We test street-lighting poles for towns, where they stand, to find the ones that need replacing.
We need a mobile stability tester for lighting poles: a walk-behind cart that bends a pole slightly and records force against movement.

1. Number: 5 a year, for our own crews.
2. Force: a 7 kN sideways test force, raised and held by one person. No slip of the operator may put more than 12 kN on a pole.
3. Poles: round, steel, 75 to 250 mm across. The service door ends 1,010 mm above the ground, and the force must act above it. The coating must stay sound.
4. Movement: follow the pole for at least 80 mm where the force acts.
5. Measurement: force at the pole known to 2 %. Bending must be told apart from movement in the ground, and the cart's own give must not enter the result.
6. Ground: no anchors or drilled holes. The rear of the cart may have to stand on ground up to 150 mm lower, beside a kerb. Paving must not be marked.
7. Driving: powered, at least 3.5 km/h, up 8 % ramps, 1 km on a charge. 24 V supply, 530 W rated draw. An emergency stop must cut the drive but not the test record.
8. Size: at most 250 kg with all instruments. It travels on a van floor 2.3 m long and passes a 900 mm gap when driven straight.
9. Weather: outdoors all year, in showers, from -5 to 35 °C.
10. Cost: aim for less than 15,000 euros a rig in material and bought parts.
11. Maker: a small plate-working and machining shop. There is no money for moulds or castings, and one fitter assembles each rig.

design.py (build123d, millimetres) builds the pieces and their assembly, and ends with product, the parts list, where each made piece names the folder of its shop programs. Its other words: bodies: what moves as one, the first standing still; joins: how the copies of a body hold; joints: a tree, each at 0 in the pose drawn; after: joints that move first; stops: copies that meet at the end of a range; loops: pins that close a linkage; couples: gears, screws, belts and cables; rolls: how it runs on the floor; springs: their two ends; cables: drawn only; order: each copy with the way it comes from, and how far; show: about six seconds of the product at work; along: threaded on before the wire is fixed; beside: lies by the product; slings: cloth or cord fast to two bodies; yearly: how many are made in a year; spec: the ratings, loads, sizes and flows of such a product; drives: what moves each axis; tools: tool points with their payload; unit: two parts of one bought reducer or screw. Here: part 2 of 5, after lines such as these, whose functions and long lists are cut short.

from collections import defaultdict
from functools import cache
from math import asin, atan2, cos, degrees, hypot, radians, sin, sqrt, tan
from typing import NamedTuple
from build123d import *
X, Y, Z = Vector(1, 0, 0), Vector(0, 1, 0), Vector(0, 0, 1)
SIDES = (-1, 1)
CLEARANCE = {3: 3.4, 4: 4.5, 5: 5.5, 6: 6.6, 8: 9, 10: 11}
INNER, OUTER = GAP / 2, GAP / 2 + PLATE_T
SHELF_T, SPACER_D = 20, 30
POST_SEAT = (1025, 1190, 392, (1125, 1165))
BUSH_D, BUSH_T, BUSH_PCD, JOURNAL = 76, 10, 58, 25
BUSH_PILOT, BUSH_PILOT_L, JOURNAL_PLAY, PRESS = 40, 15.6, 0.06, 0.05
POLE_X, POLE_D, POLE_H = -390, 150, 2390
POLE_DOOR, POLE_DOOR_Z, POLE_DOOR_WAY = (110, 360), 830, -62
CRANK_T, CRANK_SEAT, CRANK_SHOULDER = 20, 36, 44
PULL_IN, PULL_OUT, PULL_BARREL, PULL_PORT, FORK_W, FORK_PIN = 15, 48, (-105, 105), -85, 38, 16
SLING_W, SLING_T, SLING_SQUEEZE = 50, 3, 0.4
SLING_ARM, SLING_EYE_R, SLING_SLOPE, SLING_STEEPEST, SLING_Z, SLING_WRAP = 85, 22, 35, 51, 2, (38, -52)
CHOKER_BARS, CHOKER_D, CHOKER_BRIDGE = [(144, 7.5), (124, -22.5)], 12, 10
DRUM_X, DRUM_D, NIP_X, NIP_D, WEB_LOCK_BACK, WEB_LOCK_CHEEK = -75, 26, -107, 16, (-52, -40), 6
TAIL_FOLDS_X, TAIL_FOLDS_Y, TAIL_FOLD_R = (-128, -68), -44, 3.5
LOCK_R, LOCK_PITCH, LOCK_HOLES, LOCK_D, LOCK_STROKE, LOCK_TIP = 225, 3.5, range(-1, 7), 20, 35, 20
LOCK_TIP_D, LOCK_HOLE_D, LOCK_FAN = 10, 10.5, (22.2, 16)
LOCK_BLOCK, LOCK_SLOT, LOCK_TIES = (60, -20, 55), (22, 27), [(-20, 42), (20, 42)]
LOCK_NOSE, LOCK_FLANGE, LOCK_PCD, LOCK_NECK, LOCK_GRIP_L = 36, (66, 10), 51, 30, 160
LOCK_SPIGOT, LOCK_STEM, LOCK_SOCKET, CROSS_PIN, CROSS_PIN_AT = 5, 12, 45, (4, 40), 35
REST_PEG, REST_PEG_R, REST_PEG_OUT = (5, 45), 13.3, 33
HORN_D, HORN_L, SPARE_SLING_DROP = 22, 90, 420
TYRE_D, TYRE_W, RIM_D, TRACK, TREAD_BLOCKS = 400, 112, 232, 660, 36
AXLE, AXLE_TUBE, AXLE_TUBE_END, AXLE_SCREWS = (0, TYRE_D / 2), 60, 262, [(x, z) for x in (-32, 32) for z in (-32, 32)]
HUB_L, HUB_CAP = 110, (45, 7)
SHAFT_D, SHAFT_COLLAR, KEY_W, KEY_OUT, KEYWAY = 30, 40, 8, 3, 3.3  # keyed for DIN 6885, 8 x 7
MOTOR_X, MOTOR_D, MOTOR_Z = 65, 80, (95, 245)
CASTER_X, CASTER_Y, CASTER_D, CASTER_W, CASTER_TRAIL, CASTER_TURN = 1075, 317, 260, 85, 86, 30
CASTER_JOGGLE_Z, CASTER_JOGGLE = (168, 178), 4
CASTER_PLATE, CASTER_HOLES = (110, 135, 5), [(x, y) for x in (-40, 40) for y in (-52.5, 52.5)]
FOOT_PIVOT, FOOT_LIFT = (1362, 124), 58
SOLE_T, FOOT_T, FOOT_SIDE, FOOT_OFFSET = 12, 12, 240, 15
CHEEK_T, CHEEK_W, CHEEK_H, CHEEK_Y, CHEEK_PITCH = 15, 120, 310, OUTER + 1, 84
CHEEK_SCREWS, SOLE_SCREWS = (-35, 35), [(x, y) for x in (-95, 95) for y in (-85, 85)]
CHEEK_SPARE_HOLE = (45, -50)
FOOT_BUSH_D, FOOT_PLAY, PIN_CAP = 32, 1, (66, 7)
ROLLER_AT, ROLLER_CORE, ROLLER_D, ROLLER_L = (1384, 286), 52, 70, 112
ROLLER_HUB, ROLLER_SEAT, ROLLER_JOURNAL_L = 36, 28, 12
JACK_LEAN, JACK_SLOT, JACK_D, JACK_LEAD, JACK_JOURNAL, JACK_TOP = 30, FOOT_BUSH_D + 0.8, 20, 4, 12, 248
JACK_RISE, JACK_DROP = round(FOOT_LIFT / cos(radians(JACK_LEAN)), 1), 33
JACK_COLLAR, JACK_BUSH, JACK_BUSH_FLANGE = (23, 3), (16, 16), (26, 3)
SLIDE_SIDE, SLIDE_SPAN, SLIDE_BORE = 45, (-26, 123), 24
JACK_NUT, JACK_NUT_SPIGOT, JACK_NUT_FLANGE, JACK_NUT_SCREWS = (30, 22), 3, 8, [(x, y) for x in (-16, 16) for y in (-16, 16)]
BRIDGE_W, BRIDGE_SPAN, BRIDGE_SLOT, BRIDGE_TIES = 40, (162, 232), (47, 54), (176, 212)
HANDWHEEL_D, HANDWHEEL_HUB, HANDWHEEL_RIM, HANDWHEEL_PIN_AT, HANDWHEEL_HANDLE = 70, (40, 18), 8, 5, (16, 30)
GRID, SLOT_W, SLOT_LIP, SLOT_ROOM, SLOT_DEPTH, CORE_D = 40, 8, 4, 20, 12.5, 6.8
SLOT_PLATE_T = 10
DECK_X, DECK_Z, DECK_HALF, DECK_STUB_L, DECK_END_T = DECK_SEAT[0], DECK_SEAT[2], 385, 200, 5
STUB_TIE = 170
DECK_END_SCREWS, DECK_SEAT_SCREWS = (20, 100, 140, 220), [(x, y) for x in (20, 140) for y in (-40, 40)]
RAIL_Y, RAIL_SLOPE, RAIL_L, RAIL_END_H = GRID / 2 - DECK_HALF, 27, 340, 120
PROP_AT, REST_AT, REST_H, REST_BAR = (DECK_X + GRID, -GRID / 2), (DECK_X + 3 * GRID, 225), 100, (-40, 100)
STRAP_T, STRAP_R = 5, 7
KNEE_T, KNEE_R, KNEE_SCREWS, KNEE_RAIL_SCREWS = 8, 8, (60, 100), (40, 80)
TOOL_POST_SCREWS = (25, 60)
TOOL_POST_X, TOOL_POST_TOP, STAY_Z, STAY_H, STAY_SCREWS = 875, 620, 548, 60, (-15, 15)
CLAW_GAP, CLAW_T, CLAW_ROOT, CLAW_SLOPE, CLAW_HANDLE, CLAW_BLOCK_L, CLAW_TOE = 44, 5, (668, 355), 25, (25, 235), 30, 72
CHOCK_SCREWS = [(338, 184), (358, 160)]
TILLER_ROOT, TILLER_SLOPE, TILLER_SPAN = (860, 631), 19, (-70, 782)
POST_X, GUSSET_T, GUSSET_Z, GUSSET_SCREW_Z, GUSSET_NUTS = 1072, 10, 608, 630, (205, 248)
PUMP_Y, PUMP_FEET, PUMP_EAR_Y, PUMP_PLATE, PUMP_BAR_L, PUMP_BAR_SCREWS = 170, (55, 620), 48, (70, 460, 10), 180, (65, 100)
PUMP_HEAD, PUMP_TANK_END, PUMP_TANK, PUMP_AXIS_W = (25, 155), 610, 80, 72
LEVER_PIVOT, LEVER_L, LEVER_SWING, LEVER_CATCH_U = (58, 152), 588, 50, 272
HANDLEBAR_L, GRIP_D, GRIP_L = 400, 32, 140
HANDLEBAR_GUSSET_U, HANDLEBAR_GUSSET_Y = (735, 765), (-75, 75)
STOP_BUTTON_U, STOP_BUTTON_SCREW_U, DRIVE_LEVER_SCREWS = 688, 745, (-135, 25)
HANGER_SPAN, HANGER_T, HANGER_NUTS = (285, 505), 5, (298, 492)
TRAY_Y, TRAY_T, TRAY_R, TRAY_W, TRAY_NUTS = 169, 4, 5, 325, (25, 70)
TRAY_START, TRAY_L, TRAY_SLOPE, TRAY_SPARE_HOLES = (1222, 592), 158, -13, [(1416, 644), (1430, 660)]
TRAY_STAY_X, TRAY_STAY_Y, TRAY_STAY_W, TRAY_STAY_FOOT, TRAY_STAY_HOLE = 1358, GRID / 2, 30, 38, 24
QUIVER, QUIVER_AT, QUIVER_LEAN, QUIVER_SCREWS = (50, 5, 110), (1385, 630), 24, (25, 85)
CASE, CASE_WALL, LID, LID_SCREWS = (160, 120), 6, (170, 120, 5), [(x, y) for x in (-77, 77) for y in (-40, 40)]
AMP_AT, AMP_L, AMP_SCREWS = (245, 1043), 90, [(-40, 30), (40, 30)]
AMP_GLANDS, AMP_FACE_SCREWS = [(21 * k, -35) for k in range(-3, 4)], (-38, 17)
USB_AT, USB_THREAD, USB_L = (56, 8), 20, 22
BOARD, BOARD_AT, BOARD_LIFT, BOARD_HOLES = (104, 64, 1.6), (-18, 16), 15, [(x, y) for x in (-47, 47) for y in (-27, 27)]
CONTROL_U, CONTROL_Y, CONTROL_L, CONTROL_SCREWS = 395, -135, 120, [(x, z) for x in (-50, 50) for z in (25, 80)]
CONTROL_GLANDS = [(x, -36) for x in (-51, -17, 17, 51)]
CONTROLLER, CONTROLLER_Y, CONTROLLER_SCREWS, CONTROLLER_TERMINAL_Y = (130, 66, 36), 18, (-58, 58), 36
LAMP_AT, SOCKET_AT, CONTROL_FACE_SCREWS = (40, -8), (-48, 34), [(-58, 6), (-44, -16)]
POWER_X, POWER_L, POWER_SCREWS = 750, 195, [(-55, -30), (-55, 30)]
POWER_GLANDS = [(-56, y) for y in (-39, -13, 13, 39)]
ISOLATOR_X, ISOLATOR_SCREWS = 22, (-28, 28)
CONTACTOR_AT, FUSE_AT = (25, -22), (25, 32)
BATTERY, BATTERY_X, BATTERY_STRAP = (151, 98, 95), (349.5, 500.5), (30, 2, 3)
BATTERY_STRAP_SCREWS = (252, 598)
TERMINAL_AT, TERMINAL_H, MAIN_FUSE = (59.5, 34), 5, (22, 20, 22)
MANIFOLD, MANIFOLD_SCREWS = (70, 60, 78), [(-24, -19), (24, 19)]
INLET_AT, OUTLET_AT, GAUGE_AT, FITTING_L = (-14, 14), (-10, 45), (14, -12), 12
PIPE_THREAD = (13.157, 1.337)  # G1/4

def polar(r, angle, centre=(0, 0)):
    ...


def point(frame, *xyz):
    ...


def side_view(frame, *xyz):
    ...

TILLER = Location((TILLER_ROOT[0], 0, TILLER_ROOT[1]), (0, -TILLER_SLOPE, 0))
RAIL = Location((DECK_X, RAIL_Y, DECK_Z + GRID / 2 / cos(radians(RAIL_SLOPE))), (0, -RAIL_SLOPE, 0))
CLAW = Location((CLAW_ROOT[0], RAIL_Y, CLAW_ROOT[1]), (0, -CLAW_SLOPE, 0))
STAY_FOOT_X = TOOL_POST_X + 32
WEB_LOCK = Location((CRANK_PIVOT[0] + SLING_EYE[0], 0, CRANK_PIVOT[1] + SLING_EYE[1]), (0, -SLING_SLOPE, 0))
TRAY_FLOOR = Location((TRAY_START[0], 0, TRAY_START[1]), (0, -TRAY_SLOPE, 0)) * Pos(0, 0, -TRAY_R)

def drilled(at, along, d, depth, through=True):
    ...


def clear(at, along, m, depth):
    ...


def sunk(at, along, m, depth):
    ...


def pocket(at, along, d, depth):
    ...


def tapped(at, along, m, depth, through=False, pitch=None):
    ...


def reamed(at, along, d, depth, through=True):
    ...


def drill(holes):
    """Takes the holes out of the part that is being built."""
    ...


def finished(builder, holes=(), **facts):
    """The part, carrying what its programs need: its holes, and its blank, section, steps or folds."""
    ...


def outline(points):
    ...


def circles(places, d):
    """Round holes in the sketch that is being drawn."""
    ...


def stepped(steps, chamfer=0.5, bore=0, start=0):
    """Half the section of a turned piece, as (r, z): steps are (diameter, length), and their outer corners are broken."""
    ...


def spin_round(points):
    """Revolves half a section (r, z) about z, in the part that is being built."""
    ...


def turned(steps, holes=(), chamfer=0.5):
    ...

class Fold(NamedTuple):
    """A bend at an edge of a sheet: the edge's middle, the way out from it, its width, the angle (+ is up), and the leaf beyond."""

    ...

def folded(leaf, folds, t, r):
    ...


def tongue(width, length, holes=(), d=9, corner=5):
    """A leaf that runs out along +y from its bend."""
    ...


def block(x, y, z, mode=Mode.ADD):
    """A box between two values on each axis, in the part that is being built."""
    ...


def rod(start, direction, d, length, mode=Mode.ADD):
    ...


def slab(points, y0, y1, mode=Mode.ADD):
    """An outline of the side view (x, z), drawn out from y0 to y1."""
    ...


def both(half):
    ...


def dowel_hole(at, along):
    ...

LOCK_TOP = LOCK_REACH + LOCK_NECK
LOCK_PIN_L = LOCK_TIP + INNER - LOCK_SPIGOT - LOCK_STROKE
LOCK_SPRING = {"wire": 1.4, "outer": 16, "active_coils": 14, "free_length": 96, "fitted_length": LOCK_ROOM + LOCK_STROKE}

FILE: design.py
def make_lock_pin():
    grip, d = LOCK_PIN_L + LOCK_STROKE + LOCK_TOP, LOCK_STEM - 0.05
    tip = LOCK_TIP + LOCK_SLOT[0] / 2 + 0.5
    return turned([(LOCK_TIP_D - 0.1, tip), (LOCK_D - 0.1, LOCK_PIN_L - tip), (d, grip + LOCK_SOCKET - LOCK_PIN_L)],
                  [drilled((d / 2, 0, grip + CROSS_PIN_AT), -X, CROSS_PIN[0], d)], chamfer=0.8)


def make_lock_spring():
    with BuildPart() as p:
        with BuildSketch():
            Circle(LOCK_SPRING["outer"] / 2)
            Circle(LOCK_SPRING["outer"] / 2 - LOCK_SPRING["wire"], mode=Mode.SUBTRACT)
        extrude(amount=LOCK_SPRING["fitted_length"])
    return p.part


def make_lock_grip():
    d, length = 45, 55
    holes = [pocket((0, 0, 0), Z, LOCK_STEM, LOCK_SOCKET + 1), tapped((0, -REST_PEG_R, 0), Z, REST_PEG[0], 14),
             drilled((d / 2, 0, CROSS_PIN_AT), -X, CROSS_PIN[0], d)]
    return turned([(d, length), (32, LOCK_GRIP_L - length)], holes, chamfer=2.5)


def make_rest_peg():
    with BuildPart() as p:
        spin_round(stepped([REST_PEG], start=-REST_PEG[1]))
    return p.part


def make_cross_pin():
    d, length = CROSS_PIN
    with BuildPart() as p:
        spin_round(stepped([CROSS_PIN], 0.4, d - 1.6, -length / 2))
    return p.part


def webbing(turns):
    """The middle line of webbing seen on edge: it runs round each (x, y, radius), to the left where the radius is positive."""
    headings = [degrees(atan2(y1 - y0, x1 - x0) - asin((r1 - r0) / hypot(x1 - x0, y1 - y0))) for (x0, y0, r0), (x1, y1, r1) in zip(turns, turns[1:])]
    on, edges = lambda turn, heading: polar(turn[2], heading - 90, turn), []
    for k, heading in enumerate(headings):
        if k:
            sweep = (heading - headings[k - 1]) % (360 if turns[k][2] > 0 else -360)
            edges.append(Edge.make_three_point_arc(*[on(turns[k], heading - sweep * part) for part in (1, 0.5, 0)]))
        edges.append(Edge.make_line(on(turns[k], heading), on(turns[k + 1], heading)))
    return edges


# The outer turn on the drum is pressed a little into the inner one
DRUM_Y = 0.3 - DRUM_D / 2 - 1.5 * SLING_T
# The line of pull, from where it crosses the pole's axis
CHOKE_Z = WEB_LOCK.position.Z - (WEB_LOCK.position.X - POLE_X) * tan(radians(SLING_SLOPE))
CHOKE = Location((0, 0, CHOKE_Z), (0, -SLING_SLOPE, 0))


def make_sling():
    """About the pole's axis. One turn lies level, and the loaded one tilts into the line of pull; the spare length is drawn short and folded"""
    lock, half, drum = Pos(-POLE_X, 0, 0) * WEB_LOCK, SLING_T / 2, DRUM_D / 2
    (lead, eye), bar, pole = CHOKER_BARS, CHOKER_D / 2 + half, POLE_D / 2 + half - SLING_SQUEEZE
    (x0, x1), y, fold = TAIL_FOLDS_X, TAIL_FOLDS_Y, TAIL_FOLD_R
    nip, leaves = (lock.position - CHOKE.position).length + NIP_X, [polar(pole, angle) for angle in SLING_WRAP]
    lead_in = webbing([(nip, 0, 0), (*lead, -bar), (leaves[0][0] / cos(radians(SLING_SLOPE)), leaves[0][1], 0)])
    eye_in = webbing([(leaves[1][0] / cos(radians(SLING_SLOPE)), leaves[1][1], 0), (*eye, bar + 0.5)])
    reeved = webbing([(NIP_X, 0, 0), (DRUM_X, DRUM_Y, DRUM_Y), (NIP_X, DRUM_Y, -NIP_D / 2 - half), (DRUM_X, DRUM_Y, drum + half),
                      (x0, DRUM_Y - 1, drum), (x0, y + drum, drum), (x1, y - fold, -fold), (x0, y - 3 * fold, fold), (x1, y - 4 * fold, 0)])
    with BuildPart() as p:
        with BuildSketch() as turn:
            Circle(pole + half)
            Circle(pole - half, mode=Mode.SUBTRACT)
        extrude(amount=2 * CHOKE_Z)
        with Locations(CHOKE):
            Box(2 * POLE_D, 2 * POLE_D, SLING_W, mode=Mode.INTERSECT)
        extrude(outline([(0, 0), *[polar(POLE_D, angle) for angle in SLING_WRAP]]), amount=2 * CHOKE_Z, mode=Mode.SUBTRACT)
        # A leg runs from each end of the loaded turn to its bar of the choker
        ends = p.faces().sort_by(SortBy.AREA)[:2].sort_by(Axis.Y)
        for end, (run, at) in zip(ends, ((eye_in[0], 1), (lead_in[2], 0))):
            section = Face.make_rect(SLING_W, SLING_T, Plane(run @ at, x_dir=Z, z_dir=run % at))
            loft([end, CHOKE * section], ruled=True)
        extrude(Pos(0, 0, SLING_Z) * turn.sketch, amount=SLING_W)
        with BuildSketch(Plane(CHOKE)):
            with Locations(eye):
                Circle(CHOKER_D / 2 + SLING_T + 1)
                Circle(CHOKER_D / 2, mode=Mode.SUBTRACT)
        extrude(amount=SLING_W / 2 + 0.3, both=True)
        for plane, run in ((Plane(CHOKE), lead_in[:2]), (Plane(lock), reeved[:4]), (Plane(lock), reeved[4:])):
            with BuildSketch(plane.offset(-SLING_W / 2)):
                trace(run, SLING_T)
            extrude(amount=SLING_W, dir=plane.z_dir)
    return p.part


def make_choker():
    """One bar is sewn into the sling's end, and the sling slides round the other; its side opening is left out"""
    with BuildPart() as p:
        for z in (-SLING_W / 2 - CHOKER_BRIDGE - 0.5, SLING_W / 2 + 0.5):
            with BuildSketch(Plane.XY.offset(z)):
                SlotCenterPoint(sum(map(Vector, CHOKER_BARS), Vector()) / 2, CHOKER_BARS[0], CHOKER_D)
            extrude(amount=CHOKER_BRIDGE)
        for at in CHOKER_BARS:
            rod((*at, -SLING_W / 2 - 0.5), Z, CHOKER_D, SLING_W + 1)
    return p.part


def make_web_lock():
    """The loaded turn nips the tail on the drum; slack, the tail is drawn through by hand"""
    (back, throat), inside = WEB_LOCK_BACK, SLING_W / 2 + 1
    outside, low, front = inside + WEB_LOCK_CHEEK, DRUM_Y - DRUM_D / 2 - 8, NIP_X - NIP_D / 2 - 8
    with BuildPart() as p:
        with BuildSketch():
            add(outline([(throat, FORK_W / 2), (back - 12, FORK_W / 2, 20), (front, 0, 14), (front, DRUM_Y - 16, 14), (DRUM_X, low, 30), (throat, low, 16)]))
        extrude(amount=outside, both=True)
        block((front, back), (low, FORK_W), both(inside), Mode.SUBTRACT)
        slab([(throat, -18), (18, -18, 17), (18, 18, 17), (throat, 18)], *both(FORK_W / 2))
        block((throat, 20), both(CRANK_T / 2 + 0.4), both(20), Mode.SUBTRACT)
        rod((0, -FORK_W, 0), Y, FORK_PIN, 2 * FORK_W, Mode.SUBTRACT)
        for x, d in ((DRUM_X, DRUM_D), (NIP_X, NIP_D)):
            rod((x, DRUM_Y, -inside), Z, d, 2 * inside)
    return p.part


def make_spare_sling():
    with BuildPart() as p:
        with BuildSketch():
            SlotCenterPoint((0, -SPARE_SLING_DROP / 2), (0, 0), HORN_D + 2 * SLING_T)
            SlotCenterPoint((0, -SPARE_SLING_DROP / 2), (0, 0), HORN_D, mode=Mode.SUBTRACT)
        extrude(amount=SLING_W)
    return p.part


def make_pole():
    """The pole under test, cut off above the instruments, with its service door."""
    with BuildPart() as p:
        with BuildSketch(Plane((0, 0, POLE_DOOR_Z), x_dir=Vector(*polar(1, POLE_DOOR_WAY + 90)), z_dir=Vector(*polar(1, POLE_DOOR_WAY)))):
            RectangleRounded(*POLE_DOOR, 20)
        extrude(amount=POLE_D)
        rod((0, 0, 0), Z, POLE_D + 8, POLE_H, Mode.INTERSECT)
        rod((0, 0, 0), Z, POLE_D, POLE_H)
        for z in both(POLE_DOOR[1] / 2 - 35):
            rod((0, 0, POLE_DOOR_Z + z), Vector(*polar(1, POLE_DOOR_WAY)), 18, POLE_D / 2 + 7)
        rod((0, 0, 0), Z, POLE_D - 8, POLE_H - 4, Mode.SUBTRACT)
    return p.part


# ---------------------------------------------------------------- running gear and foot


def make_transaxle():
    """Gear case between the side plates, with an axle tube to each side; its own z points to the near side."""
    with BuildPart() as p:
        with BuildSketch():
            add(outline([(-46, -46, 18), (60, -46, 40), (MOTOR_X + 45, 20, 40), (MOTOR_X + 45, MOTOR_Z[0], 5), (MOTOR_X - 45, MOTOR_Z[0], 5), (-10, 46, 10),
                         (-46, 46, 18)]))
        extrude(amount=45, both=True)
        with BuildSketch():
            RectangleRounded(90, 90, 14)
        extrude(amount=INNER, both=True)
        rod((0, 0, -AXLE_TUBE_END), Z, AXLE_TUBE, 2 * AXLE_TUBE_END)
        for side in SIDES:
            rod((0, 0, side * AXLE_TUBE_END), Z * -side, SHAFT_D + 0.06, 200, Mode.SUBTRACT)
        drill(AXLE_TAPS)
    return p.part


AXLE_TAPS = [tapped((x, z, side * INNER), Z * -side, 8, 22) for x, z in AXLE_SCREWS for side in SIDES]


def make_drive_motor():
    """With its spring-applied brake on top."""
    with BuildPart() as p:
        spin_round(stepped([(MOTOR_D + 6, 8), (MOTOR_D, MOTOR_Z[1] - MOTOR_Z[0] - 43), (MOTOR_D - 12, 35)], 2))
        block((30, 52), both(15), (70, 105))
    return p.part


HUB_IN = TRACK / 2 - HUB_L / 2


def make_half_shaft():
    """The wheel overhangs the axle tube, and carries the sling's downward pull as well as the cart."""
    with BuildPart() as p:
        spin_round(stepped([(SHAFT_D, 198), (SHAFT_COLLAR, HUB_IN - AXLE_TUBE_END - 0.5), (SHAFT_D, HUB_L - 1)], 0.5, start=AXLE_TUBE_END + 0.5 - 198 - HUB_IN))
        block((0, SHAFT_D / 2 + KEY_OUT), both(KEY_W / 2), (20, HUB_L - 20))
        rod((0, 0, HUB_L - 1), -Z, 8, 24, Mode.SUBTRACT)
    return p.part


def make_rim():
    """Pressed-steel 2.50-8 rim on a keyed hub."""
    r, mid, seat = RIM_D / 2, HUB_L / 2, 102
    half = [(22.5, 0), (22.5, 26), (34, 30, 4), (72, 38, 30), (86, 52, 4), (seat - 3, 52, 6), (seat - 3, 16, 6), (r - 3, 12, 2), (r - 3, 6), (r, 6), (r, 16, 3),
            (seat, 20, 3)]
    with BuildPart() as p:
        spin_round([(SHAFT_D / 2 + 0.03, 0), *half, *[(c[0], 2 * mid - c[1], *c[2:]) for c in half[::-1]], (SHAFT_D / 2 + 0.03, HUB_L)])
        block((0, SHAFT_D / 2 + KEYWAY), both(KEY_W / 2 + 0.02), (0, HUB_L), Mode.SUBTRACT)
    return p.part


def make_valve():
    with BuildPart() as p:
        spin_round(stepped([(12, 12), (8, 20), (10, 10)], 1))
    return p.part


def make_tyre():
    r, mid = TYRE_D / 2, HUB_L / 2
    half = [(102, 20.5, 4), (RIM_D / 2 + 0.5, 17), (RIM_D / 2 + 1, 8), (152, mid - TYRE_W / 2 - 5, 60), (r - 6, 12, 26), (r, mid - 16), (r - 5, mid - 15),
            (r - 5, mid - 11), (r, mid - 10)]
    with BuildPart() as p:
        spin_round([*half, *[(c[0], 2 * mid - c[1], *c[2:]) for c in half[::-1]]])
        with Locations((0, 0, mid - 38), (0, 0, mid + 38)):
            with PolarLocations(r - 2, TREAD_BLOCKS):
                Box(11, 4, 30, mode=Mode.SUBTRACT)
    return p.part


def make_hub_cap():
    return turned([HUB_CAP], [sunk((0, 0, HUB_CAP[1]), -Z, 8, HUB_CAP[1])])


FORK_CROWN = CASTER_D + 6


def make_caster_plate():
    """The caster's pieces stand on the floor about the swivel's axis."""
    with BuildPart() as p:
        with BuildSketch(Plane.XY.offset(DECK_Z)):
            RectangleRounded(*CASTER_PLATE[:2], 10)
            circles(CASTER_HOLES, CLEARANCE[8])
        extrude(amount=-CASTER_PLATE[2])
        spin_round(stepped([(44, 4), (30, 6.4), (88, DECK_Z - CASTER_PLATE[2] - FORK_CROWN - 5.2)], 1, start=FORK_CROWN - 5.2))
    return p.part


def make_caster_fork():
    """Its legs are joggled in above the axle."""
    top, axle, leg = FORK_CROWN + 5, CASTER_D / 2, CASTER_W / 2 + 5
    (low, high), wide = CASTER_JOGGLE_Z, leg + CASTER_JOGGLE
    half = [(wide + 4, top, 5), (wide + 4, high), (leg + 4, low), (leg + 4, 0), (leg, 0), (leg, low), (wide, high), (wide, top - 6)]
    with BuildPart() as p:
        slab([(-62, top), (-62, top - 8), (5, top - 30, 80), (CASTER_TRAIL - 36, axle + 30, 60), (CASTER_TRAIL - 22, axle - 27, 24),
              (CASTER_TRAIL + 34, axle - 27, 26), (CASTER_TRAIL - 3, top, 8)], *both(wide + 5))
        extrude(Plane.YZ * outline([*half, *[(-c[0], *c[1:]) for c in half[::-1]]]), amount=CASTER_D, both=True, mode=Mode.INTERSECT)
        rod((0, 0, top), -Z, 30.1, 6, Mode.SUBTRACT)
        rod((CASTER_TRAIL, -leg, axle), Y, 20, 2 * leg)
        for side in SIDES:
            with BuildSketch(Plane((CASTER_TRAIL, side * (leg + 4), axle), z_dir=Y * side)):
                RegularPolygon(10.5, 6)
            extrude(amount=8)
    return p.part


def make_caster_wheel():
    """3.00-4 tyre on a spoked plastic centre."""
    r, w = CASTER_D / 2, CASTER_W / 2
    half = [(10.05, w + 4.5), (20, w + 4.5), (22, 6), (55, 6), (57, 30), (66, 30), (92, w + 4, 30), (r - 2, w - 9, 28), (r, 9), (r - 4, 8), (r - 4, 5), (r, 4)]
    with BuildPart() as p:
        spin_round([*half, *[(c[0], -c[1], *c[2:]) for c in half[::-1]]])
        with PolarLocations(39, 8):
            Box(40, 5, 52)
    return p.part


CHEEK_BASE = SOLE_T + FOOT_T - FOOT_PIVOT[1]


def make_foot_cheek():
    """About the pivot; pinned through one of the upper holes, the foot stands lower, beside a kerb.
    It stands on a milled edge, so that the holes of both cheeks lie in line."""
    w, top, t = CHEEK_W / 2, CHEEK_BASE + CHEEK_H, CHEEK_T
    holes = [*[reamed((0, k * CHEEK_PITCH, t), -Z, JOURNAL, t) for k in range(3)], clear((*CHEEK_SPARE_HOLE, t), -Z, 6, t),
             *[tapped((x, CHEEK_BASE, t / 2), Y, 8, 22) for x in CHEEK_SCREWS]]
    with BuildPart() as p:
        with BuildSketch() as blank:
            add(outline([(-w, CHEEK_BASE), (w, CHEEK_BASE), (w, top - 24, 5), (w - 24, top, 5), (24 - w, top, 5), (-w, top - 24, 5)]))
        extrude(amount=t)
        drill(holes)
    return finished(p, holes, blank=blank.sketch)


CHEEK_PLACES = [(x - FOOT_OFFSET, side * (CHEEK_Y + CHEEK_T / 2)) for x in CHEEK_SCREWS for side in SIDES]


def foot_layer(t, holes):
    with BuildPart() as p:
        with BuildSketch() as blank:
            RectangleRounded(FOOT_SIDE, FOOT_SIDE, 20)
        extrude(amount=t)
        drill(holes)
    return finished(p, holes, blank=blank.sketch)


def make_foot_plate():
    return foot_layer(FOOT_T, [*[sunk((*at, 0), Z, 8, FOOT_T) for at in CHEEK_PLACES], *[tapped((*at, 0), Z, 6, FOOT_T, through=True) for at in SOLE_SCREWS]])


def make_foot_sole():
    return foot_layer(SOLE_T, [sunk((*at, 0), Z, 6, SOLE_T) for at in SOLE_SCREWS])


def make_foot_bush():
    """It runs in the side plates' slots; the pin hangs loose in it, so that the foot settles on uneven paving"""
    with BuildPart() as p:
        with BuildSketch():
            Circle(FOOT_BUSH_D / 2)
            Circle((JOURNAL + FOOT_PLAY) / 2, mode=Mode.SUBTRACT)
        extrude(amount=2 * OUTER)
    return p.part


def make_foot_slide():
    """The jack's pieces run up z from the foot's pin"""
    (low, top), half = SLIDE_SPAN, SLIDE_SIDE / 2
    holes = [reamed((0, half, 0), -Y, FOOT_BUSH_D + 0.2, SLIDE_SIDE), drilled((0, 0, top), -Z, SLIDE_BORE, top - 8, through=False),
             *[tapped((*at, top), -Z, 5, 14) for at in JACK_NUT_SCREWS], tapped((0, 0, low), Z, 6, -low - FOOT_BUSH_D / 2 + 1, through=True)]
    with BuildPart() as p:
        block(both(half), both(half), SLIDE_SPAN)
        drill(holes)
    return finished(p, holes)


def make_jack_nut():
    with BuildPart() as p:
        with BuildSketch():
            RectangleRounded(SLIDE_SIDE, SLIDE_SIDE, 4)
        extrude(amount=JACK_NUT_FLANGE)
        spin_round(stepped([(SLIDE_BORE - 0.2, JACK_NUT_SPIGOT), JACK_NUT], start=-JACK_NUT_SPIGOT))
        drill([drilled((0, 0, -JACK_NUT_SPIGOT), Z, JACK_D + 0.1, JACK_NUT[1] + JACK_NUT_SPIGOT),
               *[sunk((*at, JACK_NUT_FLANGE), -Z, 5, JACK_NUT_FLANGE) for at in JACK_NUT_SCREWS]])
    return p.part


JACK_SHOULDER, HANDWHEEL_AT = BRIDGE_SPAN[0] + BRIDGE_SLOT[1] - JACK_BUSH_FLANGE[1], BRIDGE_SPAN[1] + 0.3


def make_jack_screw():
    """Its shoulder bears on the bush in the bridge, and its end collar stops the nut; the self-locking thread is drawn plain"""
    end = SLIDE_SPAN[1] - JACK_NUT_SPIGOT - JACK_DROP
    with BuildPart() as p:
        spin_round(stepped([JACK_COLLAR, (JACK_D, JACK_SHOULDER - end), (JACK_JOURNAL, JACK_TOP - JACK_SHOULDER)], start=end - JACK_COLLAR[1]))
        rod((-JACK_D, 0, HANDWHEEL_AT + HANDWHEEL_PIN_AT), X, CROSS_PIN[0], 2 * JACK_D, Mode.SUBTRACT)
    return p.part


def make_jack_bush():
    """Its flange takes the foot's thrust"""
    d, length = JACK_BUSH
    return turned([(d + PRESS, length), JACK_BUSH_FLANGE], [reamed((0, 0, 0), Z, JACK_JOURNAL + 0.1, length + JACK_BUSH_FLANGE[1])])


def make_jack_bridge():
    """The nut rises into its slot"""
    (low, top), (slot, depth) = BRIDGE_SPAN, BRIDGE_SLOT
    holes = [reamed((0, 0, top), -Z, JACK_BUSH[0], top - low - depth), dowel_hole((0, INNER, sum(BRIDGE_TIES) / 2), -Y),
             *[tapped((0, side * INNER, s), Y * -side, 8, 22) for s in BRIDGE_TIES for side in SIDES]]
    with BuildPart() as p:
        block(both(BRIDGE_W / 2), both(INNER), BRIDGE_SPAN)
        block(both(BRIDGE_W / 2), both(slot / 2), (low, low + depth), Mode.SUBTRACT)
        drill(holes)
    return finished(p, holes, slot=BRIDGE_SLOT)


def make_handwheel():
    (hub, height), (handle, length) = HANDWHEEL_HUB, HANDWHEEL_HANDLE
    with BuildPart() as p:
        spin_round([(JACK_JOURNAL / 2 + 0.02, 0), (hub / 2, 0, 1), (hub / 2, height - HANDWHEEL_RIM, 2), (HANDWHEEL_D / 2, height - HANDWHEEL_RIM, 3),
                    (HANDWHEEL_D / 2, height, 1.5), (JACK_JOURNAL / 2 + 0.02, height)])
        with Locations((0, handle / 2 + 2 - HANDWHEEL_D / 2, height - 1)):
            Cylinder(handle / 2, length + 1, align=(Align.CENTER, Align.CENTER, Align.MIN))
        fillet(p.edges().group_by(Axis.Z)[-1], 5)
        rod((-hub, 0, HANDWHEEL_PIN_AT), X, CROSS_PIN[0], 2 * hub, Mode.SUBTRACT)
    return p.part


def make_foot_pin():
    length = 2 * (CHEEK_Y + CHEEK_T)
    return turned([(JOURNAL - JOURNAL_PLAY, length)], [tapped((0, 0, 0), Z, 8, 17), tapped((0, 0, length), -Z, 8, 17)], chamfer=1)


def make_pin_cap():
    return turned([PIN_CAP], [sunk((0, 0, PIN_CAP[1]), -Z, 8, PIN_CAP[1])])


def make_roller_core():
    """It turns in the ears of the side plates, clear of the foot at every setting."""
    journal, hub = (ROLLER_SEAT - 0.2, ROLLER_JOURNAL_L), (ROLLER_HUB, INNER - 0.3 - ROLLER_L / 2)
    return turned([journal, hub, (ROLLER_CORE, ROLLER_L), hub, journal])


def make_roller_tyre():
    """It is stretched over its core."""
    bore, length = ROLLER_CORE / 2 - 0.6, ROLLER_L - 10
    with BuildPart() as p:
        spin_round([(bore, 0), (ROLLER_D / 2, 0, 7), (ROLLER_D / 2, length, 7), (bore, length)])
    return p.part


# ---------------------------------------------------------------- slotted profiles, deck and tool rail


def profile_section(cells):
    """Slot 8 profile, 40 high and so many cells wide."""
    centres, face = [(k - (cells - 1) / 2) * GRID for k in range(cells)], GRID / 2
    half = [(SLOT_W / 2, face), (SLOT_W / 2, face - SLOT_LIP), (SLOT_ROOM / 2, face - SLOT_LIP), (SLOT_ROOM / 2, face - 6.5), (SLOT_W / 2, face - SLOT_DEPTH)]
    slot = outline([*half, *[(-x, y) for x, y in half[::-1]]])
    with BuildSketch() as s:
        RectangleRounded(cells * GRID, GRID, 3)
        for x, turn in [*[(x, turn) for x in centres for turn in (0, 180)], (centres[0], 90), (centres[-1], -90)]:
            add(Location((x, 0), turn) * slot, mode=Mode.SUBTRACT)
        circles([(x, 0) for x in centres], CORE_D)
        if cells == 2:
            add(outline([(-7, -16), (7, -16), (7, -12), (13, -6), (13, 6), (7, 12), (7, 16), (-7, 16), (-7, 12), (-13, 6), (-13, -6), (-7, -12)]),
                mode=Mode.SUBTRACT)
    return s.sketch


def profile(cells, length, taps=(), holes=(), mitre=0):
    """Along z from 0; taps: the ends (0 or 1) whose cores are tapped M8; mitre: of the far end, about y."""
    section = profile_section(cells)
    holes = [*[tapped(((k - (cells - 1) / 2) * GRID, 0, end * length), -Z if end else Z, 8, 24) for end in taps for k in range(cells)], *holes]
    with BuildPart() as p:
        extrude(section, amount=length + GRID * bool(mitre))
        if mitre:
            split(bisect_by=Plane((0, 0, length), z_dir=(-sin(radians(mitre)), 0, cos(radians(mitre)))), keep=Keep.BOTTOM)
        drill(holes)
    return finished(p, holes, section=section, length=length, mitre=mitre)


def make_slot_nut():
    """Its origin lies in the profile's face; the slot runs along x."""
    half = [(3.8, -0.7), (3.8, -SLOT_LIP), (7.5, -SLOT_LIP), (7.5, -7.5), (5.2, -10.5)]
    with BuildPart() as p:
        extrude(Plane.YZ * outline([*half, *[(-y, z) for y, z in half[::-1]]]), amount=11, both=True)
        block(both(11), both(4), (-SLOT_LIP, 0), Mode.SUBTRACT)
        rod((0, 0, 0), -Z, 8, 11, Mode.SUBTRACT)
    return p.part


def deck_rail(post_y):
    """Drilled for the post that stands on it."""
    return profile(2, 2 * DECK_HALF, taps=(0, 1), holes=[clear((x, GRID / 2, DECK_HALF - post_y), -Y, 8, GRID) for x in both(GRID / 2)])


def make_front_deck_rail():
    return deck_rail(PROP_AT[1])


def make_rear_deck_rail():
    return deck_rail(REST_AT[1])


def make_rest_post():
    return profile(2, REST_H, taps=(0, 1))


def make_rest_bar():
    """The folded tripod lies on it between poles."""
    return profile(1, REST_BAR[1] - REST_BAR[0], holes=[clear((GRID / 2, 0, x - REST_BAR[0]), -X, 8, GRID) for x in both(GRID / 2)])


def make_deck_stub():
    return profile(2, DECK_STUB_L, taps=(0,), holes=[clear((GRID, 0, STUB_TIE), -X, 8, 2 * GRID)])


def strip(length, width, t, holes, corner=3):
    """A flat plate along +x from its origin."""
    with BuildPart() as p:
        with BuildSketch() as blank:
            with Locations((length / 2, 0)):
                RectangleRounded(length, width, corner)
            for places, d in holes:
                circles(places, d)
        extrude(amount=t)
    return finished(p, blank=blank.sketch)


def make_deck_end():
    return strip(6 * GRID, GRID, DECK_END_T, [([(x, 0) for x in DECK_END_SCREWS], CLEARANCE[8])])


def slot_plate(cells):
    """It lies across a profile's slot, and takes the screws' heads off its lips"""
    return strip(cells * GRID, GRID, SLOT_PLATE_T, [([((k + 0.5) * GRID, 0) for k in range(cells)], CLEARANCE[8])])


def make_slot_plate():
    return slot_plate(2)


def make_stub_plate():
    return slot_plate(1)


def make_tool_rail():
    return profile(1, RAIL_L, taps=(0,), mitre=RAIL_SLOPE)


def make_rail_end():
    return strip(RAIL_END_H, GRID, STRAP_T, [([(GRID / 2, 0)], CLEARANCE[8]), ([(GRID / 2 + CLAW_TOE, 0)], CLEARANCE[6])])


KNEE_SET = (KNEE_R + KNEE_T) * tan(radians(RAIL_SLOPE / 2))


def make_rail_knee():
    """Under the deck and the sloping rail"""
    under_deck, under_rail = (tongue(GRID, screws[1] + 12, [(0, s - KNEE_SET) for s in screws]) for screws in (KNEE_SCREWS, KNEE_RAIL_SCREWS))
    return folded(under_deck, [Fold((0, 0), -90, GRID, -RAIL_SLOPE, under_rail)], KNEE_T, KNEE_R)


TOOL_POST_SET = (STRAP_R + STRAP_T) * tan(radians(45 - RAIL_SLOPE / 2))
TOOL_POST_CORNER = DECK_Z + GRID / cos(radians(RAIL_SLOPE)) - (DECK_X - TOOL_POST_X) * tan(radians(RAIL_SLOPE))


def make_tool_post():
    base = TOOL_POST_CORNER + TOOL_POST_SET
    handle = CLAW_ROOT[1] + (TOOL_POST_X - STRAP_T / 2 - CLAW_ROOT[0]) * tan(radians(CLAW_SLOPE))
    with BuildSketch() as upright:
        add(tongue(GRID, TOOL_POST_TOP - base, [(0, STAY_Z + z - base) for z in STAY_SCREWS], CLEARANCE[6]))
        with Locations((0, handle - base)):
            SlotOverall(36, CLAW_HANDLE[0] + 1, rotation=90, mode=Mode.SUBTRACT)
        circles([(0, z - base) for z in (375, 405, 495, 598)], 14)
    return folded(tongue(GRID, 78, [(0, s) for s in TOOL_POST_SCREWS]), [Fold((0, 0), -90, GRID, 90 - RAIL_SLOPE, upright.sketch)], STRAP_T, STRAP_R)


def make_post_stay():
    reach = STRAP_R + STRAP_T
    leaf = tongue(STAY_H, DECK_HALF - OUTER - reach, [(z, -RAIL_Y - OUTER - reach) for z in STAY_SCREWS], CLEARANCE[6])
    foot = tongue(STAY_H, 34, [(z, STAY_FOOT_X - TOOL_POST_X - reach) for z in STAY_SCREWS], CLEARANCE[6])
    return folded(leaf, [Fold((0, 0), -90, STAY_H, 90, foot)], STRAP_T, STRAP_R)


CLAW_TOE_AT = RAIL * Pos(10 - RAIL_L, 0, CLAW_TOE)
CLAW_SCREWS = [side_view(CLAW, 0, 0, z) for z in (-13, 13)] + [side_view(CLAW_TOE_AT, 0, 0, 0)]

def make_claw_cheek():
    """The claw fetches the sling round the back of the pole; it keeps the cart's x and z."""
    with BuildPart() as p:
        with BuildSketch() as blank:
            add(outline([(596, 200, 6), (656, 288, 30), (700, 314, 12), (712, 352, 12), (682, 386, 12), (604, 384, 8), (598, 473, 6), (579, 473, 6),
                         (578, 404, 3),
                         (531, 443, 5), (515, 430, 5), (564, 375, 6), (550, 346, 12), (566, 295, 30), (550, 238, 12)]))
            add(outline([(586, 296, 4), (590, 228, 3), (634, 292, 4)]), mode=Mode.SUBTRACT)
            with Locations((612, 335)):
                SlotOverall(55, 9, rotation=CLAW_SLOPE, mode=Mode.SUBTRACT)
            circles(CLAW_SCREWS, CLEARANCE[6])
        extrude(amount=CLAW_T)
    return finished(p, blank=blank.sketch)


def make_claw_block():
    half = CLAW_GAP / 2
    holes = [clear((-CLAW_BLOCK_L / 2, 0, 0), X, 8, CLAW_BLOCK_L), *[tapped((0, side * half, z), Y * -side, 6, 13) for side in SIDES for z in (-13, 13)]]
    with BuildPart() as p:
        Box(CLAW_BLOCK_L, CLAW_GAP, 40)
        drill(holes)
    return finished(p, holes)


def make_claw_toe():
    holes = [tapped((-10, 0, 0), X, 6, 20, through=True), *[tapped((0, side * CLAW_GAP / 2, 0), Y * -side, 6, 12) for side in SIDES]]
    with BuildPart() as p:
        Box(20, CLAW_GAP, 20)
        drill(holes)
    return finished(p, holes)


def make_claw_handle():
    return turned([CLAW_HANDLE], [tapped((0, 0, 0), Z, 8, 22)], chamfer=1)


def make_chock():
    holes = [clear((*at, SHELF_T), -Z, 6, SHELF_T) for at in CHOCK_SCREWS]
    with BuildPart() as p:
        with BuildSketch() as blank:
            add(outline([(284, 232, 5), (350, 140, 5), (384, 152, 8), (330, 246, 8)]))
        extrude(amount=SHELF_T)
        drill(holes)
    return finished(p, holes, blank=blank.sketch)


# ---------------------------------------------------------------- tiller and pumps


def make_tiller_beam():
    return profile(2, TILLER_SPAN[1] - TILLER_SPAN[0], taps=(1,))


def under_beam(x, z):
    """A post that stands at x and z, mitred against the tiller."""
    top = TILLER_ROOT[1] + (x - TILLER_ROOT[0]) * tan(radians(TILLER_SLOPE)) - GRID / 2 / cos(radians(TILLER_SLOPE))
    return profile(2, round(top - z - 0.2, 1), taps=(0,), mitre=TILLER_SLOPE)


def make_tiller_post():
    return under_beam(POST_X, POST_SEAT[2])


def make_tiller_prop():
    return under_beam(PROP_AT[0], DECK_Z + GRID)


GUSSET_SCREWS = [(POST_X + dx, GUSSET_SCREW_Z) for dx in both(GRID / 2)] + [side_view(TILLER, u, 0, 0) for u in GUSSET_NUTS]


def make_tiller_gusset():
    x0, x1 = POST_X - GRID, POST_X + GRID
    top = lambda x: TILLER_ROOT[1] + (x - TILLER_ROOT[0]) * tan(radians(TILLER_SLOPE)) + 19
    with BuildPart() as p:
        with BuildSketch() as blank:
            add(outline([(x0, GUSSET_Z, 4), (x1, GUSSET_Z, 4), (x1, top(x1), 4), (x0, top(x0), 4)]))
            circles(GUSSET_SCREWS, CLEARANCE[8])
        extrude(amount=GUSSET_T)
    return finished(p, blank=blank.sketch)


PUMP_SCREWS = [side * PUMP_Y + ear for side in SIDES for ear in both(PUMP_EAR_Y)]


def pump_plate(ys):
    t = PUMP_PLATE[2]
    holes = [tapped((0, y, t), -Z, 6, t, through=True) for y in PUMP_SCREWS]
    with BuildPart() as p:
        with BuildSketch() as blank:
            RectangleRounded(*PUMP_PLATE[:2], 8)
            circles([(0, side * y) for y in ys for side in SIDES], CLEARANCE[8])
        extrude(amount=t)
        drill(holes)
    return finished(p, holes, blank=blank.sketch)


def make_front_pump_plate():
    return pump_plate([GRID / 2])


def make_rear_pump_plate():
    return pump_plate([GRID / 2, *PUMP_BAR_SCREWS])


def make_pump_bar():
    return profile(1, PUMP_BAR_L)


PUMP_BASE = GRID / 2 + PUMP_PLATE[2]
PUMP_DECK, PUMP_PORT_W, TANK_SPIGOT, RELEASE_AT = LEVER_PIVOT[1] - 23, PUMP_BASE + 22, (66, 8), (108, 80)
RELEASE_TAPS = [tapped((RELEASE_AT[0], -38, RELEASE_AT[1]), Y, 10, 18)]
LEVER_TAPS = [tapped((LEVER_L - 8, 0, 0), -X, 8, 16)]


def pump_foot(u):
    with BuildSketch() as s:
        with Locations((u, 0)):
            SlotOverall(2 * PUMP_EAR_Y + 20, 20, rotation=90)
        circles([(u, y) for y in both(PUMP_EAR_Y)], CLEARANCE[6])
    return Pos(0, 0, PUMP_BASE) * s.sketch


def tank_section(across):
    a, c = across / 2, across / 2 - 17
    return outline([(y, PUMP_AXIS_W + z, 5) for y, z in ((-c, -a), (c, -a), (a, -c), (a, c), (c, a), (-c, a), (-a, c), (-a, -c))])


def make_pump_head():
    """The pump's pieces keep the tiller's u and w; check, relief and release valves are inside the head."""
    (u0, u1), (pu, pw), foot = PUMP_HEAD, LEVER_PIVOT, pump_foot(PUMP_FEET[0])
    with BuildPart() as p:
        slab([(u0, PUMP_BASE), (u1, PUMP_BASE), (u1, PUMP_AXIS_W + 42, 4), (u1 - 30, PUMP_DECK, 8), (u0, PUMP_DECK, 6)], *both(38))
        for y0, y1 in ((-24, -14), (14, 24)):
            slab([(pu - 24, PUMP_DECK - 2), (pu + 26, PUMP_DECK - 2), (pu + 12, pw + 13, 12), (pu - 12, pw + 13, 12)], y0, y1)
        rod((pu, -27, pw), Y, 10, 54)
        rod((pu + 45, 0, PUMP_DECK), Z, 16, 10)
        rod((u0, 0, PUMP_PORT_W), -X, 20, FITTING_L)
        rod((u1, 0, PUMP_AXIS_W), X, *TANK_SPIGOT)
        extrude(foot, amount=8)
        drill(RELEASE_TAPS)
    return p.part


def make_pump_tank():
    with BuildPart() as p:
        extrude(Plane.YZ.offset(PUMP_HEAD[1]) * tank_section(PUMP_TANK), amount=PUMP_TANK_END - PUMP_HEAD[1], dir=X)
        rod((430, 0, PUMP_AXIS_W + PUMP_TANK / 2), Z, 34, 9)
        slab([(LEVER_CATCH_U + u, PUMP_AXIS_W + PUMP_TANK / 2 + w, r) for u, w, r in ((-28, 0, 0), (28, 0, 0), (12, 18, 8), (-12, 18, 8))], -20, -14)
        rod((PUMP_HEAD[1], 0, PUMP_AXIS_W), X, TANK_SPIGOT[0], PUMP_TANK_END - PUMP_HEAD[1], Mode.SUBTRACT)
    return p.part


def make_pump_end():
    foot = pump_foot(PUMP_FEET[1])
    with BuildPart() as p:
        extrude(Plane.YZ.offset(PUMP_TANK_END) * tank_section(PUMP_TANK + 4), amount=16, dir=X)
        block((PUMP_TANK_END, PUMP_TANK_END + 14), both(10), (PUMP_AXIS_W, LEVER_PIVOT[1] - 17))
        rod((PUMP_TANK_END + 16, 0, PUMP_AXIS_W + 8), X, 26, 14)
        rod((PUMP_TANK_END, 0, PUMP_AXIS_W), -X, *TANK_SPIGOT)
        extrude(foot, amount=8)
    return p.part


def make_pump_knob():
    with BuildPart() as p:
        spin_round([(0, -14), (5, -14), (5, 0), (10, 0), (10, 8), (34, 8, 3), (34, 22, 5), (0, 22)])
        extrude(Plane.XY.offset(8) * outline([(-12, 30), (12, 30), (0, 46, 3)]), amount=12)
    return p.part


def make_pump_lever():
    """Along x from its pivot; its heel meets the head at the top of the stroke."""
    heel = 13 / sin(radians(LEVER_SWING))
    with BuildPart() as p:
        slab([(-heel - 10, -10, 9.99), (20, -10), (20, -12), (70, -12), (70, 12), (20, 12), (20, 10), (-heel - 10, 10, 9.99)], *both(13.5))
        revolve(outline([(70, 0), (70, 11), (LEVER_L - 150, 11), (LEVER_L - 125, 17, 20), (LEVER_L - 8, 17), (LEVER_L - 8, 0)]), Axis.X)
        rod((0, -14, 0), Y, 10.08, 28, Mode.SUBTRACT)
        drill(LEVER_TAPS)
    return p.part


def make_lever_cap():
    with BuildPart() as p:
        spin_round([(0, -12), (4, -12), (4, 0), (17, 0), (17, 12, 9), (0, 12)])
    return p.part


def make_handlebar():
    return profile(1, HANDLEBAR_L, taps=(0, 1), holes=[clear((GRID / 2, 0, HANDLEBAR_L / 2 + y), -X, 8, GRID) for y in both(GRID / 2)])


HANDLEBAR_U = TILLER_SPAN[1] + GRID / 2
HANDLEBAR_SCREWS = [*[(u, y) for u in HANDLEBAR_GUSSET_U for y in both(GRID / 2)], *[(HANDLEBAR_U, y) for y in HANDLEBAR_GUSSET_Y]]


def make_handlebar_gusset():
    """Under beam and handlebar, it takes a lean on one grip; it keeps the tiller's u and y"""
    front, tip = HANDLEBAR_GUSSET_U[0] - GRID / 2, HANDLEBAR_GUSSET_Y[1] + GRID / 2
    half = [(front, GRID, 5), (front + GRID / 2, GRID, 20), (TILLER_SPAN[1], tip, 10), (TILLER_SPAN[1] + GRID, tip, 5)]
    with BuildPart() as p:
        with BuildSketch() as blank:
            add(outline([*half, *[(u, -y, r) for u, y, r in half[::-1]]]))
            circles(HANDLEBAR_SCREWS, CLEARANCE[8])
        extrude(amount=GUSSET_T)
    return finished(p, blank=blank.sketch)


def make_handle_grip():
    return turned([(GRIP_D + 4, 14), (GRIP_D - 6, 10), (GRIP_D, GRIP_L - 24)], [tapped((0, 0, 0), Z, 8, 22)], chamfer=1.5)


def make_stop_housing():
    reach = STOP_BUTTON_SCREW_U - STOP_BUTTON_U
    with BuildPart() as p:
        with BuildSketch():
            with Locations((reach / 2 - 7, 0)):
                RectangleRounded(reach + 42, 70, 8)
            circles([(reach, y) for y in both(GRID / 2)], CLEARANCE[8])
        extrude(amount=5)
        spin_round(stepped([(50, 20), (24, 10)], 2))
    return p.part


def make_stop_button():
    with BuildPart() as p:
        spin_round([(0, 0), (25, 0, 2), (25, 12, 8), (0, 18)])
    return p.part


DRIVE_LEVER_TAPS = [tapped((-8, 66, 46), -Z, 6, 13)]


def make_drive_box():
    """With its hold-to-run bar; it stands on the handlebar's top face."""
    with BuildPart() as p:
        with BuildSketch():
            with Locations((0, -18)):
                RectangleRounded(GRID, 266, 4)
            circles([(0, y) for y in DRIVE_LEVER_SCREWS], CLEARANCE[8])
        extrude(amount=5)
        with BuildSketch():
            with Locations((0, 80)):
                RectangleRounded(56, 70, 5)
        extrude(amount=46)
        rod((0, 115, 28), Y, 16, 22)
        for y in (60, 100):
            rod((28, y, 20), X, 7, 2)
        slab([(-15, 5), (15, 5), (15, 32, 7), (-15, 32, 7)], -120, 8)
        drill(DRIVE_LEVER_TAPS)
    return p.part


def make_drive_lever():
    with BuildPart() as p:
        spin_round([(0, -10), (3, -10), (3, 0), (6, 0), (6, 16), (9, 40, 40), (7, 66, 6), (0, 66)])
    return p.part


def make_box_hanger():
    """It keeps the tiller's u and y."""
    holes = [sunk((CONTROL_U + x, CONTROL_Y + CONTROL_L - z, HANGER_T), -Z, 5, HANGER_T) for x, z in CONTROL_SCREWS]
    with BuildPart() as p:
        with BuildSketch() as blank:
            add(outline([(HANGER_SPAN[0], GRID, 5), (HANGER_SPAN[0], -GRID, 10), (HANGER_SPAN[0] + 30, CONTROL_Y, 5), (HANGER_SPAN[1] - 30, CONTROL_Y, 5),
                         (HANGER_SPAN[1], -GRID, 10), (HANGER_SPAN[1], GRID, 5)]))
            circles([(u, y) for u in HANGER_NUTS for y in both(GRID / 2)], CLEARANCE[8])
        extrude(amount=HANGER_T)
        drill(holes)
    return finished(p, holes, blank=blank.sketch)


QUIVER_PLACES = [polar(s, 90 + QUIVER_LEAN, QUIVER_AT) for s in QUIVER_SCREWS]


# The stay's outer corners, along the tray's floor and along the tiller, and how far from them its flanges begin
STAY_LOW = (TRAY_STAY_X + TRAY_T - TRAY_FLOOR.position.X) / cos(radians(TRAY_SLOPE))
STAY_HIGH = (TRAY_STAY_X - point(TILLER, 0, 0, -GRID / 2).X) / cos(radians(TILLER_SLOPE))
STAY_LOW_SET, STAY_HIGH_SET = ((TRAY_R + TRAY_T) * tan(radians(45 - slope / 2)) for slope in (TRAY_SLOPE, TILLER_SLOPE))
STAY_BOLT, STAY_NUT_U = STAY_LOW - STAY_LOW_SET - TRAY_STAY_HOLE, STAY_HIGH + STAY_HIGH_SET + TRAY_STAY_HOLE


def make_rear_tray():
    """Its wall keeps the cart's x and z, and hangs under the far pump bar."""
    under = -GRID / 2 - TRAY_R - TRAY_T
    top = [side_view(TILLER, PUMP_FEET[1] + du, 0, under) for du in (20, 0, -20)]
    floor_mid, floor_end = (polar(s, TRAY_SLOPE, TRAY_START) for s in (TRAY_L / 2, TRAY_L))
    with BuildSketch() as wall:
        add(outline([TRAY_START, floor_end, polar(12, 90 + TRAY_SLOPE, floor_end), (1472, 682, 5), (1458, 722, 4), (1424, 680, 4), (1404, 752, 12),
                     polar(14, TILLER_SLOPE - 90, top[0]), top[0], top[2], polar(10, TILLER_SLOPE - 90, top[2]), (1264, 740, 6), (1264, 648, 5),
                     (1232, 652, 5)]))
        add(outline([(1297, 730, 5), (1302, 622, 6), (1366, 622, 5), (1320, 738, 4)]), mode=Mode.SUBTRACT)
        circles(QUIVER_PLACES, CLEARANCE[5])
        circles(TRAY_SPARE_HOLES, CLEARANCE[6])
    floor = tongue(TRAY_L, TRAY_W, [(TRAY_L / 2 - STAY_BOLT, TRAY_Y - TRAY_T - TRAY_R - TRAY_STAY_Y)], CLEARANCE[6])
    return folded(wall.sketch, [Fold(top[1], 90 + TILLER_SLOPE, 40, 90, tongue(40, 88, [(0, s) for s in TRAY_NUTS])),
                                Fold(floor_mid, TRAY_SLOPE - 90, TRAY_L, 90, floor)], TRAY_T, TRAY_R)


STAY_WEB = (point(TRAY_FLOOR, STAY_LOW, 0, 0).Z + STAY_LOW_SET, point(TILLER, STAY_HIGH, 0, -GRID / 2).Z - STAY_HIGH_SET)


def make_tray_stay():
    """It hangs the middle of the tray's floor from the tiller."""
    length = STAY_WEB[1] - STAY_WEB[0]
    low, high = (tongue(TRAY_STAY_W, TRAY_STAY_FOOT, [(0, TRAY_STAY_HOLE)], CLEARANCE[m]) for m in (6, 8))
    return folded(tongue(TRAY_STAY_W, length, corner=0),
                  [Fold((0, length), 90, TRAY_STAY_W, 90 - TILLER_SLOPE, high), Fold((0, 0), -90, TRAY_STAY_W, TRAY_SLOPE - 90, low)], TRAY_T, TRAY_R)


def make_quiver():
    d, wall, length = QUIVER
    holes = [tapped((d / 2, 0, s), -X, 5, wall + 0.5, through=True) for s in QUIVER_SCREWS]
    with BuildPart() as p:
        with BuildSketch():
            Circle(d / 2)
            Circle(d / 2 - wall, mode=Mode.SUBTRACT)
        extrude(amount=length)
        drill(holes)
    return finished(p, holes)


# ---------------------------------------------------------------- boxes and electrics

CASE_R = 8


def case(length, more=()):
    holes = [*[tapped((x, y, z), along, 3, 8) for x, y in LID_SCREWS for z, along in ((0, Z), (length, -Z))], *more]
    with BuildPart() as p:
        with BuildSketch():
            RectangleRounded(*CASE, CASE_R)
            RectangleRounded(CASE[0] - 2 * CASE_WALL, CASE[1] - 2 * CASE_WALL, CASE_R - CASE_WALL, mode=Mode.SUBTRACT)
        extrude(amount=length)
        drill(holes)
    return finished(p, holes)


def make_amplifier_case():
    return case(AMP_L, [*[tapped((x, CASE[1] / 2, z), -Y, 6, CASE_WALL, through=True) for x, z in AMP_SCREWS],
                        *[tapped((x, -CASE[1] / 2, AMP_L / 2), Y, 4, CASE_WALL, through=True) for x in AMP_FACE_SCREWS]])


def make_control_case():
    return case(CONTROL_L, [tapped((x, CASE[1] / 2, z), -Y, 5, CASE_WALL, through=True) for x, z in CONTROL_SCREWS])


def make_power_case():
    return case(POWER_L)


def lid(outside, taps=(), windows=()):
    """outside: the way that its outer face looks; taps: (places, thread); windows: (places, diameter)."""
    t = LID[2]
    z = t if outside == Z else 0
    holes = [*[sunk((*at, z), -outside, 3, t) for at in LID_SCREWS],
             *[tapped((*at, z), -outside, m, t, through=True, pitch=1.5 if m >= 12 else None) for places, m in taps for at in places]]
    with BuildPart() as p:
        with BuildSketch() as blank:
            RectangleRounded(*LID[:2], CASE_R)
            for places, d in windows:
                circles(places, d)
        extrude(amount=t)
        drill(holes)
    return finished(p, holes, blank=blank.sketch)


PILLARS = [(BOARD_AT[0] + x, BOARD_AT[1] + y) for x, y in BOARD_HOLES]
CONTACTOR_SCREWS = [(CONTACTOR_AT[0] + dx, CONTACTOR_AT[1]) for dx in (-32, 32)]
FUSE_SCREWS = [(FUSE_AT[0] + dx, FUSE_AT[1]) for dx in (-32, 32)]


def make_amplifier_floor():
    return lid(-Z, [(AMP_GLANDS, 12), ([USB_AT], USB_THREAD), (PILLARS, 3)])


def make_amplifier_lid():
    return lid(Z)


def make_control_back():
    return lid(-Z, [(CONTROL_GLANDS, 16), ([(x, CONTROLLER_Y) for x in CONTROLLER_SCREWS], 4)])


def make_control_face():
    return lid(Z, [([LAMP_AT, SOCKET_AT], 16), (CONTROL_FACE_SCREWS, 4)])


def make_power_floor():
    return lid(-Z, [(CONTACTOR_SCREWS + FUSE_SCREWS, 4)], [(POWER_SCREWS, CLEARANCE[8])])


def make_power_lid():
    return lid(Z, [(POWER_GLANDS, 16), ([(ISOLATOR_X, y) for y in ISOLATOR_SCREWS], 4)], [([(ISOLATOR_X, 0)], 41)])


def make_board():
    with BuildPart() as p:
        with BuildSketch():
            Rectangle(*BOARD[:2])
            circles(BOARD_HOLES, 3.2)
        extrude(amount=BOARD[2])
    return p.part


def make_pillar():
    with BuildPart() as p:
        with BuildSketch():
            RegularPolygon(2.75, 6, major_radius=False)
        extrude(amount=BOARD_LIFT)
        rod((0, 0, 0), -Z, 3, 5)
        rod((0, 0, BOARD_LIFT), -Z, 3, 8, Mode.SUBTRACT)
    return p.part


def flanged_unit(length, width, height, screws):
    """An electrical unit on a 5 mm base with two M4 holes; its terminals are left out"""
    with BuildPart() as p:
        with BuildSketch():
            RectangleRounded(length, width, 4)
            circles([(x, 0) for x in screws], CLEARANCE[4])
        extrude(amount=5)
        block(both(screws[1] - 7), both(width / 2), (5, height))
    return p.part


def make_controller():
    return flanged_unit(*CONTROLLER, CONTROLLER_SCREWS)


def make_contactor():
    return flanged_unit(78, 44, 60, (-32, 32))


def make_fuse_holder():
    return flanged_unit(78, 26, 28, (-32, 32))


def panel_part(d, height):
    with BuildPart() as p:
        spin_round([(0, -24), (8, -24), (8, 0), (d / 2, 0), (d / 2, height, height / 2), (0, height)])
    return p.part


def make_lamp():
    return panel_part(28, 10)


def make_socket():
    return panel_part(36, 12)


def make_usb_socket():
    """The small plug on its short lead passes the tapped hole"""
    with BuildPart() as p:
        spin_round(stepped([(USB_THREAD, USB_L), (USB_THREAD + 6, 8)], 1, start=-USB_L))
        block(both(6.5), both(2.8), (-2, 8), Mode.SUBTRACT)
    return p.part


def make_isolator():
    with BuildPart() as p:
        with BuildSketch():
            RectangleRounded(70, 70, 10)
            circles([(0, y) for y in ISOLATOR_SCREWS], CLEARANCE[4])
        extrude(amount=5)
        rod((0, 0, -35), Z, 40, 35)
        block(both(35), both(22), (5, 32))
    return p.part


def make_isolator_knob():
    with BuildPart() as p:
        with BuildSketch():
            SlotOverall(72, 40)
        extrude(amount=28)
        fillet(p.edges().group_by(Axis.Z)[-1], 6)
    return p.part


TERMINAL_TAPS = [tapped((TERMINAL_AT[0], y, BATTERY[2] + TERMINAL_H), -Z, 5, 10) for y in both(TERMINAL_AT[1])]


def make_battery():
    length, width, height = BATTERY
    with BuildPart() as p:
        block(both(length / 2), both(width / 2), (0, height))
        fillet(p.edges().group_by(Axis.Z)[-1], BATTERY_STRAP[2])
        for tap in TERMINAL_TAPS:
            rod(tap.at, -Z, 12, TERMINAL_H)
        drill(TERMINAL_TAPS)
    return p.part


def make_main_fuse():
    """On a tab that the plus terminal's screw holds"""
    length, width, height = MAIN_FUSE
    with BuildPart() as p:
        block((-10, 7), both(7), (0, 2))
        block((-10 - length, -10), both(width / 2), (0, height))
        rod((0, 0, 0), Z, CLEARANCE[5], 2, Mode.SUBTRACT)
    return p.part


def make_battery_strap():
    """A hat over both batteries, with a lip on each side of each"""
    width, t, r = BATTERY_STRAP
    pitch, middle = BATTERY_X[1] - BATTERY_X[0], sum(BATTERY_X) / 2
    half, side_y = (pitch + BATTERY[0]) / 2 + 0.4, BATTERY[1] / 2 + 0.4 - r
    foot = tongue(width, 24, [(0, BATTERY_STRAP_SCREWS[1] - middle - half - t - r)], CLEARANCE[6], 3)
    leg = BATTERY[2] - 2 * r - t
    with BuildSketch() as top:
        Rectangle(2 * (half - r), width)
        with GridLocations(pitch, 0, 2, 1):
            Rectangle(width, 2 * side_y)
    legs = [Fold((side * (half - r), 0), 90 - 90 * side, width, -90, tongue(width, leg, corner=0), (Fold((0, leg), 90, width, 90, foot),)) for side in SIDES]
    lips = [Fold((x, side * side_y), 90 * side, width, -90, tongue(width, 14, corner=3)) for x in both(pitch / 2) for side in SIDES]
    return folded(top.sketch, lips + legs, t, r)


GAUGE_TAPS = [tapped((*GAUGE_AT, MANIFOLD[2]), -Z, PIPE_THREAD[0], 15, pitch=PIPE_THREAD[1])]
GAUGE_L = 74
